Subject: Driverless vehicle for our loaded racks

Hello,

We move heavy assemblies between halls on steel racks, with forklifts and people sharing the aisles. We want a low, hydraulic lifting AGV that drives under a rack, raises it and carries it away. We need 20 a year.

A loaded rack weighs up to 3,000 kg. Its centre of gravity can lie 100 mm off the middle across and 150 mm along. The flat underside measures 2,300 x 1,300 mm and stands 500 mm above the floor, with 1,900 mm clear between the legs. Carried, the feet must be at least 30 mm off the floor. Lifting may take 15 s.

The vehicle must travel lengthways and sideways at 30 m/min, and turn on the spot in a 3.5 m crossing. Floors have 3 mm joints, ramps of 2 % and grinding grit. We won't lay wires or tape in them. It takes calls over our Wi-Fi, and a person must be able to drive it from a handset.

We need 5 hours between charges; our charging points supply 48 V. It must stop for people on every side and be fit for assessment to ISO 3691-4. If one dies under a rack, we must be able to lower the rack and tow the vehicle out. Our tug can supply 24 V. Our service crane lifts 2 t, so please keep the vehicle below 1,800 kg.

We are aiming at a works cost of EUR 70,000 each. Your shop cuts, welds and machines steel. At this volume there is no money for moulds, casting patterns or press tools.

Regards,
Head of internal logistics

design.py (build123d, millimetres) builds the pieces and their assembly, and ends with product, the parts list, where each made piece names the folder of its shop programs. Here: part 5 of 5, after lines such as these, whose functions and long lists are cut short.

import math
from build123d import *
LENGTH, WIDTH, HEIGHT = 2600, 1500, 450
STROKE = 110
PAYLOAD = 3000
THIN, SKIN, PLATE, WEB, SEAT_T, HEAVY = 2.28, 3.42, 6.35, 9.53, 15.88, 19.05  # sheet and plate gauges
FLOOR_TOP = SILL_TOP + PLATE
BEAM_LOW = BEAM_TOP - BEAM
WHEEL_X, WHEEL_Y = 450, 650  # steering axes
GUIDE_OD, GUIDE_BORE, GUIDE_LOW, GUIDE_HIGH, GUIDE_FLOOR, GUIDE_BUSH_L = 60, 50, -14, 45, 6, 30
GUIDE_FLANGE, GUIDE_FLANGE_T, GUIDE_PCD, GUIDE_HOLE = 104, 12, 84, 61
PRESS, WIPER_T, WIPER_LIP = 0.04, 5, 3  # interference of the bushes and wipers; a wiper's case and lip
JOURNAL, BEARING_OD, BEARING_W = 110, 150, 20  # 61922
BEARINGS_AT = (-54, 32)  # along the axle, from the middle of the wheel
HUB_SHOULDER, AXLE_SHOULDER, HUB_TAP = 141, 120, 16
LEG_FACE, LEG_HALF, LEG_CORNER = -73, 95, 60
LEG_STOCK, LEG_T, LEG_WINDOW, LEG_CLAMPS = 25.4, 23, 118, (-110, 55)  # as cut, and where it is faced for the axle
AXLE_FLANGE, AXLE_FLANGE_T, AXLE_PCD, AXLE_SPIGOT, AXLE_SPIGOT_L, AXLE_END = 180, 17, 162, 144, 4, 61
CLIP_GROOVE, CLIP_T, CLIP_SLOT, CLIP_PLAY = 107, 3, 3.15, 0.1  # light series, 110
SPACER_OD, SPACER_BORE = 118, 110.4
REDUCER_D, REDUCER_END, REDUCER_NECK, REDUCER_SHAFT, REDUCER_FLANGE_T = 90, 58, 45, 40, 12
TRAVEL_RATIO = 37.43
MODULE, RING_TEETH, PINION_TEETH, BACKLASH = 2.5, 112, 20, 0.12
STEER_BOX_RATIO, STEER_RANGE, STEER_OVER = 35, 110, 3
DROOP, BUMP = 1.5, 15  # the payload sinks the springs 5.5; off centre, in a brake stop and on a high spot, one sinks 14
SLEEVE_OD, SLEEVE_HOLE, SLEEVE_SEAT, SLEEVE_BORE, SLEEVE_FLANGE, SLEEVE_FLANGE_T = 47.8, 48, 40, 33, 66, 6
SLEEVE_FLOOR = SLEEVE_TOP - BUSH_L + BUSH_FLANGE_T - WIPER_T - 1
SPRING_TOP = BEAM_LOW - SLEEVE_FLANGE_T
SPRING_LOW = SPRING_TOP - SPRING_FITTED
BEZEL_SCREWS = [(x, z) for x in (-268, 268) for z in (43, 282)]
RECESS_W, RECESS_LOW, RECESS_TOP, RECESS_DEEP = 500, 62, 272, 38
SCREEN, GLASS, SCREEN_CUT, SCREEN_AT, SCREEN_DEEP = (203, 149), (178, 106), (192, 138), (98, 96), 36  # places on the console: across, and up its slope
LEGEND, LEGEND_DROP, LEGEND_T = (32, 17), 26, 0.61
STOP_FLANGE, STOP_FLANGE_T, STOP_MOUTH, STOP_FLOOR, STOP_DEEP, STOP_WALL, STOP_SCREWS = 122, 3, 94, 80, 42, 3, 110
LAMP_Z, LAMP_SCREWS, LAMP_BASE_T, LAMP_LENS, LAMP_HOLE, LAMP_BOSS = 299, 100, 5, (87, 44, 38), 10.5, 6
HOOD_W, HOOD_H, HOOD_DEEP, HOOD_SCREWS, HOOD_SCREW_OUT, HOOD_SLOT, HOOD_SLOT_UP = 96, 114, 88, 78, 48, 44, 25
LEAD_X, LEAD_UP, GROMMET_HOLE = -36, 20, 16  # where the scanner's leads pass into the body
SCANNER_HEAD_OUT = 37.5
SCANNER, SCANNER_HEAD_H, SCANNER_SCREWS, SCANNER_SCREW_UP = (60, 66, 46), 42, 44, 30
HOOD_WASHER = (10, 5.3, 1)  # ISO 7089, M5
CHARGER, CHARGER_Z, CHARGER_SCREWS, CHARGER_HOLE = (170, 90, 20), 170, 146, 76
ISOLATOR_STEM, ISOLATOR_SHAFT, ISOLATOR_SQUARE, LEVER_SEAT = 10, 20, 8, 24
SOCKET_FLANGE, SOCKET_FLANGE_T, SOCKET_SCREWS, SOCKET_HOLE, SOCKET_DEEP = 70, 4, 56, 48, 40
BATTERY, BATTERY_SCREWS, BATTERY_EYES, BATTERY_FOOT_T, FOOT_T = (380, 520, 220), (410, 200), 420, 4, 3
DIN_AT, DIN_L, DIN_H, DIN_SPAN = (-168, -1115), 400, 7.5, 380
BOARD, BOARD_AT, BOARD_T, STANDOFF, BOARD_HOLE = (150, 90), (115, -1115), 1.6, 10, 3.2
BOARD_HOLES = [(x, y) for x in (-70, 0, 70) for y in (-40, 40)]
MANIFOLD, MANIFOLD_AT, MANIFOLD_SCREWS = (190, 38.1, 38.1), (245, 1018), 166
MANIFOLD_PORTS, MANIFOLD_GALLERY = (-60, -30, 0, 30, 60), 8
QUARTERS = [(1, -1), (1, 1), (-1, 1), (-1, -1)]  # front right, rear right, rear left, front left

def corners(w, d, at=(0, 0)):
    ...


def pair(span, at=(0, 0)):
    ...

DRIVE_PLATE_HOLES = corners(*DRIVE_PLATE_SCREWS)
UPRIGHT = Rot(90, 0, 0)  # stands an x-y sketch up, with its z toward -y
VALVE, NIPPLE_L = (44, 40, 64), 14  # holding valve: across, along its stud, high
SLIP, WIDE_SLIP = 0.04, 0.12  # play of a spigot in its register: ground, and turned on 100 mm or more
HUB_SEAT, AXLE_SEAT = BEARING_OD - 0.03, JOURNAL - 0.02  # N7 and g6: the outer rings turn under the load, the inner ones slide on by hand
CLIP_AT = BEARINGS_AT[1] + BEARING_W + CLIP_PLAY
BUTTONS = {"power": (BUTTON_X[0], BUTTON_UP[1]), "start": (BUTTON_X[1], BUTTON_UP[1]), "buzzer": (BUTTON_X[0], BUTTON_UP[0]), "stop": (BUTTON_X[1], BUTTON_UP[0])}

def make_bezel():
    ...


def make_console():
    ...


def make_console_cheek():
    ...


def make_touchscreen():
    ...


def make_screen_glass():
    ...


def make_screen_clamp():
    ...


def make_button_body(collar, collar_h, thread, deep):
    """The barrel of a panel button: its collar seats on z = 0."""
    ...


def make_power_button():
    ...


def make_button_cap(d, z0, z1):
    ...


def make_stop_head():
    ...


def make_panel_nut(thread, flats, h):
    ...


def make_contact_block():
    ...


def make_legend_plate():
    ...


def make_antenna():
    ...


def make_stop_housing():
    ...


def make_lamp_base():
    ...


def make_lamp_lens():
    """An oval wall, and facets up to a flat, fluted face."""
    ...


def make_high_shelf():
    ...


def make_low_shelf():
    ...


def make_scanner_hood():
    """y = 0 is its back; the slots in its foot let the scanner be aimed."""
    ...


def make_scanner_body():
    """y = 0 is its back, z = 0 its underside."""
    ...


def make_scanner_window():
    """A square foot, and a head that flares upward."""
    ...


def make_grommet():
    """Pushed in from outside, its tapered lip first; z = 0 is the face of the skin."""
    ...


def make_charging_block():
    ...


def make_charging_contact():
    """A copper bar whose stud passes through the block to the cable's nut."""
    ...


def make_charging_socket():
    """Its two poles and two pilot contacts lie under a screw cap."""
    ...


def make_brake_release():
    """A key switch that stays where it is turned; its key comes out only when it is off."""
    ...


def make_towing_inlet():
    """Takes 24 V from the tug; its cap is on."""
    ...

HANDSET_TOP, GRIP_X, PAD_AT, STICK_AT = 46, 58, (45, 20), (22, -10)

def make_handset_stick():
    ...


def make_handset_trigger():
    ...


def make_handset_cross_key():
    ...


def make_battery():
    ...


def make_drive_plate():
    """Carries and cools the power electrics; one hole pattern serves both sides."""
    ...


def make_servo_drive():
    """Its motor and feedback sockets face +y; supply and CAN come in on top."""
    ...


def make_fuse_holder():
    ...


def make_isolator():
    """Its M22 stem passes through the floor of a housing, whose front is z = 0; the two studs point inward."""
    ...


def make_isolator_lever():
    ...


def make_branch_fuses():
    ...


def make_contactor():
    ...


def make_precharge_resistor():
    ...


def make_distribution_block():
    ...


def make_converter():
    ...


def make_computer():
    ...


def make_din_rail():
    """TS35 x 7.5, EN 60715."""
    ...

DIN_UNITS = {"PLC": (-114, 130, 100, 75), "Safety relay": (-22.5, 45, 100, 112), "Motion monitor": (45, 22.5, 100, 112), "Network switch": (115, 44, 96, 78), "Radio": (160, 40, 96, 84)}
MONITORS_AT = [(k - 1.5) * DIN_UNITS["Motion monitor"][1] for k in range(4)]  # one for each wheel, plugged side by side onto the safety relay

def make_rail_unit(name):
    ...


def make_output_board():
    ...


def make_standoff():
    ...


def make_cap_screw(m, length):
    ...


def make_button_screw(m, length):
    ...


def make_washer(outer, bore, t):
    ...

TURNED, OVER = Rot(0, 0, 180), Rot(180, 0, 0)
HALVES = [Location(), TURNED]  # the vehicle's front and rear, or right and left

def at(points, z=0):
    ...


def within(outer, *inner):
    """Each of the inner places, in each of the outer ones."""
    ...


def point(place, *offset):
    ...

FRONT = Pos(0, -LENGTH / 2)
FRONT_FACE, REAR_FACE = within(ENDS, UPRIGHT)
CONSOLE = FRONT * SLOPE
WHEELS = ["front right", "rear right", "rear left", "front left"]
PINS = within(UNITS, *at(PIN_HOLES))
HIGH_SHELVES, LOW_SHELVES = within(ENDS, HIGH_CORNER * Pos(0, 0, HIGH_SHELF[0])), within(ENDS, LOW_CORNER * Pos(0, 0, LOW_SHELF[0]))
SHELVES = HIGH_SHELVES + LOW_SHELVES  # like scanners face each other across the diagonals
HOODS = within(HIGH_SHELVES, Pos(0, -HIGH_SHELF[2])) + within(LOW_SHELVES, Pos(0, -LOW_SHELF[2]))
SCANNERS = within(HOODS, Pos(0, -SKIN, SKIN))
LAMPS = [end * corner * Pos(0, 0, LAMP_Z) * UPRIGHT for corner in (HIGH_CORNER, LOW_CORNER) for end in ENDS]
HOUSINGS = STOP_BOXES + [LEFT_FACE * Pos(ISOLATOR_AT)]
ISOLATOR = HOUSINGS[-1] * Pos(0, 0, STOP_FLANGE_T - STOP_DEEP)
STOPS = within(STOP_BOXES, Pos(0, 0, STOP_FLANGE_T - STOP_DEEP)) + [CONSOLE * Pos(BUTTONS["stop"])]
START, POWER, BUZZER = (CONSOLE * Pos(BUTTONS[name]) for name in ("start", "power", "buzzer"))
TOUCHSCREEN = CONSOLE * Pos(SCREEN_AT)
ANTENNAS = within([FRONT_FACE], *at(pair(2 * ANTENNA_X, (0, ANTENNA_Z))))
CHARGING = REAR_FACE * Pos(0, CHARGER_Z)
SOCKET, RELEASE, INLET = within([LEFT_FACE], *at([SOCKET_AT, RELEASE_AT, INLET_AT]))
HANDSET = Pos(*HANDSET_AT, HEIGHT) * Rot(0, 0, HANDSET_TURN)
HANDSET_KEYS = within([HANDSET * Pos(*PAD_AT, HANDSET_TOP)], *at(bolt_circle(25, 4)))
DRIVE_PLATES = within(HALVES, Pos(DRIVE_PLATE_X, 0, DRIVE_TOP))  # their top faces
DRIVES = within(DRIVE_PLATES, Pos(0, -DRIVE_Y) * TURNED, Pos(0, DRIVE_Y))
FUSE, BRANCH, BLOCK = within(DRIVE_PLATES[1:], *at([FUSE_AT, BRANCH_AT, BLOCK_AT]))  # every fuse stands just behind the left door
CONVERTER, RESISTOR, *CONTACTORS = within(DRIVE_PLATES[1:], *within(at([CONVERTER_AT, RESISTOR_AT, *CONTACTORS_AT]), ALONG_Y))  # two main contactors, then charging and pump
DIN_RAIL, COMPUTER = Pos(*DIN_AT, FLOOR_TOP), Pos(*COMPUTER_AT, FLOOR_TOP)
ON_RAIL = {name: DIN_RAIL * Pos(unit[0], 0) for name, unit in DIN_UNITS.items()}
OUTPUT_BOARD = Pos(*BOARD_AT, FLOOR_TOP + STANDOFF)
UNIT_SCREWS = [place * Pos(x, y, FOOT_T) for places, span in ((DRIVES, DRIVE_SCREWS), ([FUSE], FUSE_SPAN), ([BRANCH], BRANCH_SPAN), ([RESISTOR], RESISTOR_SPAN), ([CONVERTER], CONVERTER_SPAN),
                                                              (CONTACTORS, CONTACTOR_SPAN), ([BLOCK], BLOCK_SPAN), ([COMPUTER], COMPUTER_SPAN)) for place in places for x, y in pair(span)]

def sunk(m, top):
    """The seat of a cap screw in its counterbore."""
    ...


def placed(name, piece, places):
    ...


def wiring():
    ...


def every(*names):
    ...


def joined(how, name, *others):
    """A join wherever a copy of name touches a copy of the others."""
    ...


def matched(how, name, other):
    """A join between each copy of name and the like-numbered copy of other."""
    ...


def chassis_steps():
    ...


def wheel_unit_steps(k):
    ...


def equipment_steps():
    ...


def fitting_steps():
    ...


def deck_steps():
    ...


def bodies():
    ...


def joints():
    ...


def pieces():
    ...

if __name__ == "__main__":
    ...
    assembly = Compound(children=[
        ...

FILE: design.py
        *placed("Handset stick", make_handset_stick(), within([HANDSET], *at(pair(2 * STICK_AT[0], (0, STICK_AT[1])), HANDSET_TOP))),  # Handset stick
        *placed("Handset cross key", make_handset_cross_key(), [HANDSET * Pos(-PAD_AT[0], PAD_AT[1], HANDSET_TOP)]),  # Handset cross key
        *placed("Handset key", make_button_cap(10, 0, 4), HANDSET_KEYS),  # Handset key
        *placed("Handset button", make_button_cap(7, 0, 2), within([HANDSET], *at(corners(26, 12, (0, 26)), HANDSET_TOP - 3))),  # Handset button
        *placed("Handset trigger", make_handset_trigger(), within([HANDSET], *[Pos(x, 47, 29.5) * TURNED * UPRIGHT for x, _ in pair(66)])),  # Handset trigger

        *placed("Bezel", make_bezel(), [FRONT_FACE]),  # Bezel
        *placed("Console", make_console(), [FRONT]),  # Console
        *placed("Console cheek", make_console_cheek(), [FRONT * Pos(s * (RECESS_W + THIN) / 2, 0) * Plane.YZ.location for s in (-1, 1)]),  # Console cheek
        *placed("Bezel screw, thread lock", make_button_screw(5, 12), within([FRONT_FACE], *at(BEZEL_SCREWS, THIN))),  # Bezel screw, thread lock
        *placed("Touchscreen", make_touchscreen(), [TOUCHSCREEN]),  # Touchscreen
        *placed("Screen glass", make_screen_glass(), [TOUCHSCREEN]),  # Screen glass
        *placed("Screen clamp", make_screen_clamp(), within([TOUCHSCREEN], *at(pair(SCREEN_CUT[0] + 7)))),  # Screen clamp
        *placed("Start button", make_button_body(29.5, 11, 22, 13), [START]),  # Start button
        *placed("Start lens", make_button_cap(22.5, 10, 12), [START]),  # Start lens
        *placed("Start button nut", make_panel_nut(22, 27, 5), [START * Pos(0, 0, -THIN)]),  # Start button nut
        *placed("Start contacts", make_contact_block(), [START]),  # Start contacts
        *placed("Power button", make_power_button(), [POWER]),  # Power button
        *placed("Power button nut", make_panel_nut(19, 22, 3), [POWER * Pos(0, 0, -THIN)]),  # Power button nut
        *placed("Buzzer", make_button_body(26, 3, 19, 30), [BUZZER]),  # Buzzer
        *placed("Buzzer nut", make_panel_nut(19, 22, 3), [BUZZER * Pos(0, 0, -THIN)]),  # Buzzer nut
        *placed("Legend plate", make_legend_plate(), [CONSOLE * Pos(x, y - LEGEND_DROP) for x, y in BUTTONS.values()]),  # Legend plate
        *placed("Antenna", make_antenna(), ANTENNAS),  # Antenna
        *placed("Antenna nut", make_panel_nut(6.35, 9, 2), within(ANTENNAS, Pos(0, 0, -SKIN))),  # Antenna nut
        *placed("Stop housing", make_stop_housing(), HOUSINGS),  # Stop housing
        *placed("Stop housing screw", make_button_screw(4, 12), within(HOUSINGS, *at(corners(STOP_SCREWS, STOP_SCREWS), STOP_FLANGE_T))),  # Stop housing screw
        *placed("Stop button", make_button_body(29.5, 11, 22, 13), STOPS),  # Stop button
        *placed("Stop button head", make_stop_head(), STOPS),  # Stop button head
        *placed("Stop button nut", make_panel_nut(22, 27, 5), within(STOPS[:4], Pos(0, 0, -STOP_WALL)) + within(STOPS[4:], Pos(0, 0, -THIN))),  # Stop button nut
        *placed("Stop contacts", make_contact_block(), STOPS),  # Stop contacts
        *placed("Lamp base", make_lamp_base(), LAMPS),  # Lamp base
        *placed("Lamp lens", make_lamp_lens(), within(LAMPS, Pos(0, 0, LAMP_BASE_T))),  # Lamp lens
        *placed("Lamp screw", make_button_screw(4, 12), within(LAMPS, *at(pair(LAMP_SCREWS), LAMP_BASE_T))),  # Lamp screw
        *placed("High shelf", make_high_shelf(), HIGH_SHELVES),  # High shelf
        *placed("Low shelf", make_low_shelf(), LOW_SHELVES),  # Low shelf
        *placed("Grommet", make_grommet(), within(SHELVES, UPRIGHT * Pos(LEAD_X, LEAD_UP))),  # Grommet
        *placed("Scanner hood", make_scanner_hood(), HOODS),  # Scanner hood
        *placed("Hood washer", make_washer(*HOOD_WASHER), within(HOODS, *at(pair(HOOD_SCREWS, (0, -HOOD_SCREW_OUT)), SKIN))),  # Hood washer
        *placed("Hood screw, thread lock", make_cap_screw(5, 10), within(HOODS, *at(pair(HOOD_SCREWS, (0, -HOOD_SCREW_OUT)), SKIN + HOOD_WASHER[2]))),  # Hood screw, thread lock
        *placed("Obstacle scanner", make_scanner_body(), SCANNERS[:2]),  # Obstacle scanner
        *placed("Obstacle scanner window", make_scanner_window(), within(SCANNERS[:2], Pos(0, -SCANNER_HEAD_OUT, SCANNER[2]))),  # Obstacle scanner window
        *placed("Navigation scanner", make_scanner_body(), SCANNERS[2:]),  # Navigation scanner
        *placed("Navigation scanner window", make_scanner_window(), within(SCANNERS[2:], Pos(0, -SCANNER_HEAD_OUT, SCANNER[2]))),  # Navigation scanner window
        *placed("Scanner screw, thread lock", make_button_screw(4, 10), within(HOODS, *[Pos(x, 0, z) * TURNED * UPRIGHT for x, z in pair(SCANNER_SCREWS, (0, SCANNER_SCREW_UP))])),  # Scanner screw, thread lock
        *placed("Charging block", make_charging_block(), [CHARGING]),  # Charging block
        *placed("Charging contact", make_charging_contact(), within([CHARGING], *HALVES)),  # Charging contact
        *placed("Charging screw", make_cap_screw(5, 25), within([CHARGING], *at(pair(CHARGER_SCREWS), sunk(5, CHARGER[2])))),  # Charging screw
        *placed("Charging socket", make_charging_socket(), [SOCKET]),  # Charging socket
        *placed("Socket screw", make_button_screw(4, 12), within([SOCKET], *at(corners(SOCKET_SCREWS, SOCKET_SCREWS), SOCKET_FLANGE_T))),  # Socket screw
        *placed("Brake release", make_brake_release(), [RELEASE]),  # Brake release
        *placed("Brake release nut", make_panel_nut(22, 27, 5), [RELEASE * Pos(0, 0, -SKIN)]),  # Brake release nut
        *placed("Brake release contacts", make_contact_block(), [RELEASE]),  # Brake release contacts
        *placed("Towing inlet", make_towing_inlet(), [INLET]),  # Towing inlet
        *placed("Towing inlet nut", make_panel_nut(22, 27, 5), [INLET * Pos(0, 0, -SKIN)]),  # Towing inlet nut

        *placed("Battery", make_battery(), [Pos(0, 0, FLOOR_TOP)]),  # Battery
        *placed("Battery screw, thread lock", make_cap_screw(6, 10), at(corners(*BATTERY_SCREWS), FLOOR_TOP + BATTERY_FOOT_T)),  # Battery screw, thread lock
        *placed("Drive plate", make_drive_plate(), within(DRIVE_PLATES, Pos(0, 0, -WEB))),  # Drive plate
        *placed("Drive plate screw", make_cap_screw(6, 16), within(DRIVE_PLATES, *at(DRIVE_PLATE_HOLES))),  # Drive plate screw
        *placed("Servo drive", make_servo_drive(), DRIVES),  # Servo drive
        *placed("Fuse holder", make_fuse_holder(), [FUSE]),  # Fuse holder
        *placed("Isolator", make_isolator(), [ISOLATOR]),  # Isolator
        *placed("Isolator screw", make_button_screw(4, 12), [ISOLATOR * Pos(0, 0, LEVER_SEAT)]),  # Isolator screw
        *placed("Isolator nut", make_panel_nut(22, 27, 5), [ISOLATOR * OVER]),  # Isolator nut
        *placed("Isolator lever", make_isolator_lever(), [ISOLATOR]),  # Isolator lever
        *placed("Branch fuses", make_branch_fuses(), [BRANCH]),  # Branch fuses
        *placed("Contactor", make_contactor(), CONTACTORS),  # Contactor
        *placed("Precharge resistor", make_precharge_resistor(), [RESISTOR]),  # Precharge resistor
        *placed("Distribution block", make_distribution_block(), [BLOCK]),  # Distribution block
        *placed("Converter", make_converter(), [CONVERTER]),  # Converter
        *placed("Navigation computer", make_computer(), [COMPUTER]),  # Navigation computer
        *placed("Unit screw, thread lock", make_cap_screw(5, 10), UNIT_SCREWS),  # Unit screw, thread lock
        *placed("DIN rail", make_din_rail(), [DIN_RAIL]),  # DIN rail
        *placed("Rail screw, thread lock", make_button_screw(5, 8), within([DIN_RAIL], *at(pair(DIN_SPAN), 1))),  # Rail screw, thread lock

        *placed("PLC", make_rail_unit("PLC"), [ON_RAIL["PLC"]]),  # PLC
        *placed("Safety relay", make_rail_unit("Safety relay"), [ON_RAIL["Safety relay"]]),  # Safety relay
        *placed("Motion monitor", make_rail_unit("Motion monitor"), [ON_RAIL["Motion monitor"] * Pos(x, 0) for x in MONITORS_AT]),  # Motion monitor
        *placed("Network switch", make_rail_unit("Network switch"), [ON_RAIL["Network switch"]]),  # Network switch
        *placed("Radio", make_rail_unit("Radio"), [ON_RAIL["Radio"]]),  # Radio
        *placed("Output board", make_output_board(), [OUTPUT_BOARD]),  # Output board
        *placed("Board standoff", make_standoff(), within([OUTPUT_BOARD], *at(BOARD_HOLES, -STANDOFF))),  # Board standoff
        *placed("Board screw", make_cap_screw(3, 6), within([OUTPUT_BOARD], *at(BOARD_HOLES, BOARD_T))),  # Board screw
    ])

    STEER_RATIO = RING_TEETH / PINION_TEETH
    EACH_WHEEL = list(enumerate(WHEELS, 1))
    product = {
        "name": "Hydraulic lifting heavy-load AGV, 3 t",
        "yearly": 20,
        "pieces": pieces(),
        "bodies": bodies(),
        "joins": [
            # MIG fillet and flare welds; skins, skirts, floors, lids and deck plate are stitch-welded. The beads aren't drawn
            *joined("weld", "Floor bearer", "Side sill", "Floor brace", "Centre floor", "Front floor", "Rear floor", "Centre bulkhead", "End bulkhead"),
            *joined("weld", "Centre bulkhead", "Centre beam"), *joined("weld", "End bulkhead", "End beam"),
            *joined("weld", "Corner rail", "Side sill", "End sill", "Top side rail", "Top end rail"),
            *joined("weld", "End sill", "Front floor", "Rear floor"),
            *joined("weld", "Cable tray", "Centre floor", "Front floor", "Rear floor"),
            *joined("weld", "Side sill", "Sill duct", "Post", "Eye post", "Side brace", "Right skin", "Left skin"),
            *joined("weld", "Post", "End sill", "Cross beam", "End beam"),
            *joined("weld", "Cross beam", "Spring sleeve", "Centre beam", "Spine beam", "End beam", "Frame gusset", "Seat plate", "Top side rail", "Cover spine"),
            *joined("weld", "Spine beam", "Frame gusset"),
            *joined("weld", "Seat plate", "End beam", "Top side rail", "Switch bracket"),
            *joined("weld", "Top side rail", "Eye post", "Side brace", "Top bearer", "Right skin", "Left skin"),
            *joined("weld", "End beam", "Top end rail", "Cover bearer"),
            *joined("weld", "Top bearer", "Centre beam", "Cover spine"),
            *joined("weld", "Cover bearer", "Cover spine"),
            *joined("weld", "Front skin", "End sill", "Top end rail", "Right skin", "Left skin", "High shelf", "Low shelf"),
            *joined("weld", "Rear skin", "End sill", "Top end rail", "Right skin", "Left skin", "High shelf", "Low shelf"),
            *joined("weld", "Deck plate", "Hatch ledge", "Deck side beam", "Deck end beam", "Deck long beam", "Deck centre rib", "Deck side rib", "Side skirt", "End skirt"),
            *joined("weld", "Deck long beam", "Deck end beam", "Deck centre rib", "Deck side rib", "Lift pad"),
            *joined("weld", "Deck side beam", "Eye boss", "Deck side rib", "Lift pad", "Side skirt"),
            *joined("weld", "Lift pad", "Deck side rib"),
            *joined("weld", "End skirt", "Deck end beam", "Side skirt"),
            *joined("weld", "Console", "Bezel", "Console cheek"),
            *joined("weld", "Console cheek", "Bezel"),
            *matched("weld", "Lid frame", "End cover"), *matched("weld", "Cable lid", "Lid frame"),
            *matched("weld", "Wheel leg", "Turning plate"), *matched("weld", "Leg rib", "Turning plate"), *matched("weld", "Leg rib", "Wheel leg"),
            *matched("press", "Spring bush", "Spring sleeve"), *matched("press", "Guide bush", "Guide housing"), *matched("press", "Striker pin", "Turning plate"),
            *matched("press", "Stop pin", "Wheel plate"), *matched("press", "Hub bearing outer ring", "Wheel hub"),
            *matched("press", "Hub cap", "Drive flange"), *matched("press", "Pin wiper", "Spring sleeve"), *matched("press", "Guide wiper", "Guide housing"),
            *matched("glue", "Tyre", "Wheel hub"),  # a wheel coverer casts the tread onto the primed hub
            *joined("crimp", "M5 rivet nut", "Top side rail", "Top end rail", "Front skin", "Rear skin", "Left skin"),
            *joined("crimp", "M4 rivet nut", "Right skin", "Left skin", "Front skin", "Rear skin"),
            *matched("glue", "Legend plate", "Console"),
            *[[copy, "DIN rail-1", "snap"] for copy in every(*DIN_UNITS)],
            ["Handset-1", "Deck plate-1", "rests"],
        ],
        "joints": joints(),  # suspension 0 is where the empty vehicle settles; the steering's pins meet 3 degrees past its range
        "stops": [{"joint": "lift", "at": 0, "between": ["Deck side rib-13", "Rest post-1"]}, {"joint": "lift", "at": STROKE, "between": ["Cylinder rod-1", "Cylinder barrel-1"]},
                  *[stop for k, name in EACH_WHEEL for stop in ({"joint": f"{name} suspension", "at": -DROOP, "between": [f"Wheel plate-{k}", f"Spring bush-{4 * k}"]},
                                                                {"joint": f"{name} suspension", "at": BUMP, "between": [f"Spring pin-{4 * k}", f"Spring sleeve-{4 * k}"]})]],
        "couples": [couple for k, name in EACH_WHEEL for couple in (
            {"follows": f"{name} traction rotor", "drive": f"{name} travel", "ratio": TRAVEL_RATIO, "between": [f"Traction rotor-{k}", f"Wheel reducer output-{k}"], "unit": True},
            {"follows": f"{name} pinion", "drive": f"{name} steering", "ratio": STEER_RATIO, "between": [f"Pinion-{k}", f"Ring gear-{k}"]},
            {"follows": f"{name} steering rotor", "drive": f"{name} pinion", "ratio": STEER_BOX_RATIO, "between": [f"Steering rotor-{k}", f"Steering reducer output-{k}"], "unit": True})],
        "springs": [{"copy": f"Suspension spring-{k + 1}", "from": ["chassis", point(pin, 0, 0, SPRING_TOP)], "to": [f"{WHEELS[k // 4]} mount", point(pin, 0, 0, SPRING_LOW)]} for k, pin in enumerate(PINS)],
        # Lift: four cylinders of 50 mm bore, rated together at 50 bar, 60 at peak; the pump's relief valve is at 100 bar, and the counterbalance valves hold the load.
        "drives": [{"joint": "lift", "by": ["Cylinder barrel-1", "Cylinder rod-1"], "rated": 39000, "peak": 47000, "speed": 10, "brake": True},
                   *[drive for k, name in EACH_WHEEL for drive in (
                       {"joint": f"{name} travel", "by": [f"Traction motor-{k}", f"Traction rotor-{k}"], "rated": 143, "peak": 286, "speed": 229, "brake": True},
                       {"joint": f"{name} steering", "by": [f"Steering motor-{k}", f"Steering rotor-{k}"], "rated": 220, "peak": 440, "speed": 90})]],
        "tools": [{"on": "Deck plate-1", "at": [0, 0, HEIGHT], "payload_kg": PAYLOAD}],
        "carries": [{"on": ["Deck plate-1"], "newtons": round(PAYLOAD * 9.81)}],
        "rolls": {"along": [0, 1, 0], "wheels": [[f"{name} travel", f"Tyre-{k}"] for k, name in EACH_WHEEL]},  # it rolls any way that its wheels are steered
        # Rails
        #   48 V, 250 A: battery plus, fuse, two main contactors in series, distribution block; back through the isolator; 50 mm2.
        #   From the block, each on its fuse: four drives, 47 A (94 A peak) on twin 10 mm2; pump motor, 40 A through its contactor on 25 mm2.
        #   Ahead of the contactors, on the branch fuses: charging contacts, 100 A through their contactor on 25 mm2; converter; precharge resistor;
        #     and the charging socket, with no contactor, so that a charger wakes a flat battery and feeds the converter. The battery reports its charge by CAN.
        #   24 V, 15 A from the converter, which the power button turns on: 5 A to the drives' logic and brakes; 7 A to the output board,
        #     and from there to navigation computer, PLC, safety relay, switch, radio, screen and scanners.
        #   Lift supply, 24 V, 1.3 A: from a safe output of the safety relay to its own rail on the output board, which the relay reads back.
        #   Towing, 24 V, 4 A from the tug: inlet, brake release key, the drives' outside release inputs. It needs no battery, fuse or converter; if the lead pulls out, the brakes fall in.
        # Each wheel, on its own two-axis drive (CANopen from the navigation computer; 24 V, safe torque off and the towing release in a second chain)
        #   traction motor, 37 A, 74 A peak: three orange single cores of 6 mm2; its encoder: green cable.
        #   steering motor, 10 A, 20 A peak: orange cable of 3 x 1.5 mm2; its absolute encoder: green cable.
        #   brake, 24 V 1 A from the drive's brake output, and both steering limit switches: signal box, black cable.
        #   The drive passes both encoders' signals on to the wheel's motion monitor, in a grey cable.
        # Output board, switched by the PLC: on the lift supply, raise and lower solenoids (0.8 A each) and the pump's contactor; on 24 V, the charging contactor, four lamps, buzzer.
        # PLC inputs: four lift switches, pressure switches, start button, the scanners' warning fields. Ethernet: screen, PLC, radio, navigation scanners and computer.
        # Safety relay, two channels; it starts only if the mirror contacts of the main contactors and the pump's show them open.
        #   It closes the precharge resistor's relay first, and the main contactors once the drives report 90 % of the battery's voltage.
        #   Emergency stop, five buttons in series: it drops both main contactors, the lift supply, the precharge relay and the drives' safe-torque-off inputs;
        #     the brakes fall in and the holding valves stay shut. The start button resets it.
        #   Protective stop, any of the four scanners: it cuts the lift supply, whatever the PLC asks; the drives ramp down, then lose torque and brake.
        #     The main contactors stay in, unless the pump's mirror contact shows it still closed. Two seconds after the fields are clear the vehicle goes on by itself.
        #   It selects the scanners' field sets from the motion monitors' speeds and steering angles: narrow ones at creep speed under a rack and at the charger,
        #     and one all round at a standstill, which the lift supply needs. Too high a speed, or wheels that disagree, make an emergency stop.
        #   It holds safe torque off while a charging plug bridges the socket's pilot contacts, or the brake release key is on; then it waits for the start button.
        #     The pilot contacts also enable the charger, and part before the poles.
        # Oil: pack with its lowering valve, flow divider and the lower port of each holding valve; back from the upper ports, at 30 bar at most, through the manifold.
        #   Back pressure doesn't add to the vented valves' setting. The four holding valves open first and the lowering valve last,
        #     so the load comes down on the divider, which keeps the deck level both ways.
        #   The pump runs on for two seconds after a lift switch, so that all four cylinders reach their ends together.
        #   The pack's pressure switch, set with 3.3 t on the deck, and the divider's, set to 65 bar for a load too far off centre, stop the lift and bar travel if one trips on the way up, before the upper lift switch.
        #   Without power, the deck is lowered by the hand pump and the valve's override, behind the rear doors.
        "cables": wiring(),
        # The chassis stands on trestles. For service, the controls are reached through the console's opening, the hydraulics through the rear doors,
        # fuses, contactors and converter through the left door, and the gearmotors and wheels from below. For battery, drives and cable loops,
        # the lowered deck is craned off by its rings, after the head screws under its hatches; no hand goes under it.
        "order": [*chassis_steps(), *[step for k in range(4) for step in wheel_unit_steps(k)], *equipment_steps(), *fitting_steps(), *deck_steps()],
        "show": [{"move": {"roll": 800}, "seconds": 1.5}, {"move": {"lift": STROKE}, "seconds": 1.5},
                 {"move": {f"{name} steering": 90 for name in WHEELS}, "seconds": 1},
                 {"move": {f"{name} steering": round(sx * sy * math.degrees(math.atan2(WHEEL_Y, WHEEL_X))) for name, (sx, sy) in zip(WHEELS, QUARTERS)}, "seconds": 1},
                 {"move": {f"{name} steering": 0 for name in WHEELS}, "seconds": 0.7}, {"move": {"roll": 0}, "seconds": 1.5}, {"move": {"lift": 0}, "seconds": 1.2}],
        "spec": {"grams": 1600000, "volts": 48, "watts": 900, "run_hours": 5, "loads": [{"in": "Cylinder barrel-1", "bar": 150}],
                 "flows": [{"of": "hydraulic oil", "bar": 150, "bore": 6, **{end: [MANIFOLD_AT[0] + x, MANIFOLD_AT[1], FLOOR_TOP + MANIFOLD[2] + NIPPLE_L - 2]
                                                                            for end, x in (("in", MANIFOLD_PORTS[-1]), ("out", MANIFOLD_PORTS[0]))}}]},
        "tolerances": {"Wheel hub": {"general": "ISO 2768-mK", "datums": [[HUB_SHOULDER / 2 + 2, 0, BEARINGS_AT[1]], [HUB_SEAT / 2, 0, BEARINGS_AT[1] + BEARING_W / 2]],
                                     "features": [*[{"at": [HUB_SEAT / 2, 0, z + BEARING_W / 2], "size": "JS7", "ra": 1.6} for z in BEARINGS_AT],
                                                  {"at": [HUB_SHOULDER / 2 + 2, 0, BEARINGS_AT[0] + BEARING_W], "place": 0.05}]},
                       "Stub axle": {"general": "ISO 2768-mK", "datums": [[AXLE_PCD / 2, 0, LEG_FACE], [AXLE_SEAT / 2, 0, 0]],
                                     "features": [{"at": [AXLE_SEAT / 2, 0, 0], "size": "js6", "ra": 0.8}, {"at": [REDUCER_D / 2, 0, 0], "size": "H8"},
                                                  {"at": [(AXLE_SPIGOT - WIDE_SLIP) / 2, 0, LEG_FACE - AXLE_SPIGOT_L / 2], "size": "js8"},
                                                  {"at": [AXLE_SHOULDER / 2 - 2, 0, BEARINGS_AT[0]], "place": 0.05}, {"at": [CLIP_GROOVE / 2 + 0.7, 0, CLIP_AT + CLIP_SLOT], "place": 0.05}]},
                       "Bearing spacer": {"general": "ISO 2768-mK", "datums": [[SPACER_OD / 2 - 1, 0, BEARINGS_AT[1]]], "features": [{"at": [SPACER_OD / 2 - 1, 0, BEARINGS_AT[0] + BEARING_W], "place": 0.05}]},
                       "Wheel leg": {"general": "ISO 2768-mK", "datums": [[-AXLE_PCD / 2, 0, LEG_T]], "features": [{"at": [AXLE_SPIGOT / 2, 0, LEG_T - AXLE_SPIGOT_L / 2], "size": "H8"}]},
                       "Spring sleeve": {"general": "ISO 2768-mK", "datums": [[SLEEVE_FLANGE / 2 - 2, 0, 0]], "features": [{"at": [SLEEVE_SEAT / 2, 0, SLEEVE_FLOOR - BEAM_LOW + WIPER_T], "size": "H7"}]},
                       "Guide housing": {"general": "ISO 2768-mK", "datums": [[GUIDE_FLANGE / 2 - 2, 0, 0]], "features": [{"at": [GUIDE_BORE / 2, 0, GUIDE_FLOOR + GUIDE_BUSH_L / 2], "size": "H7"}]}},
    }
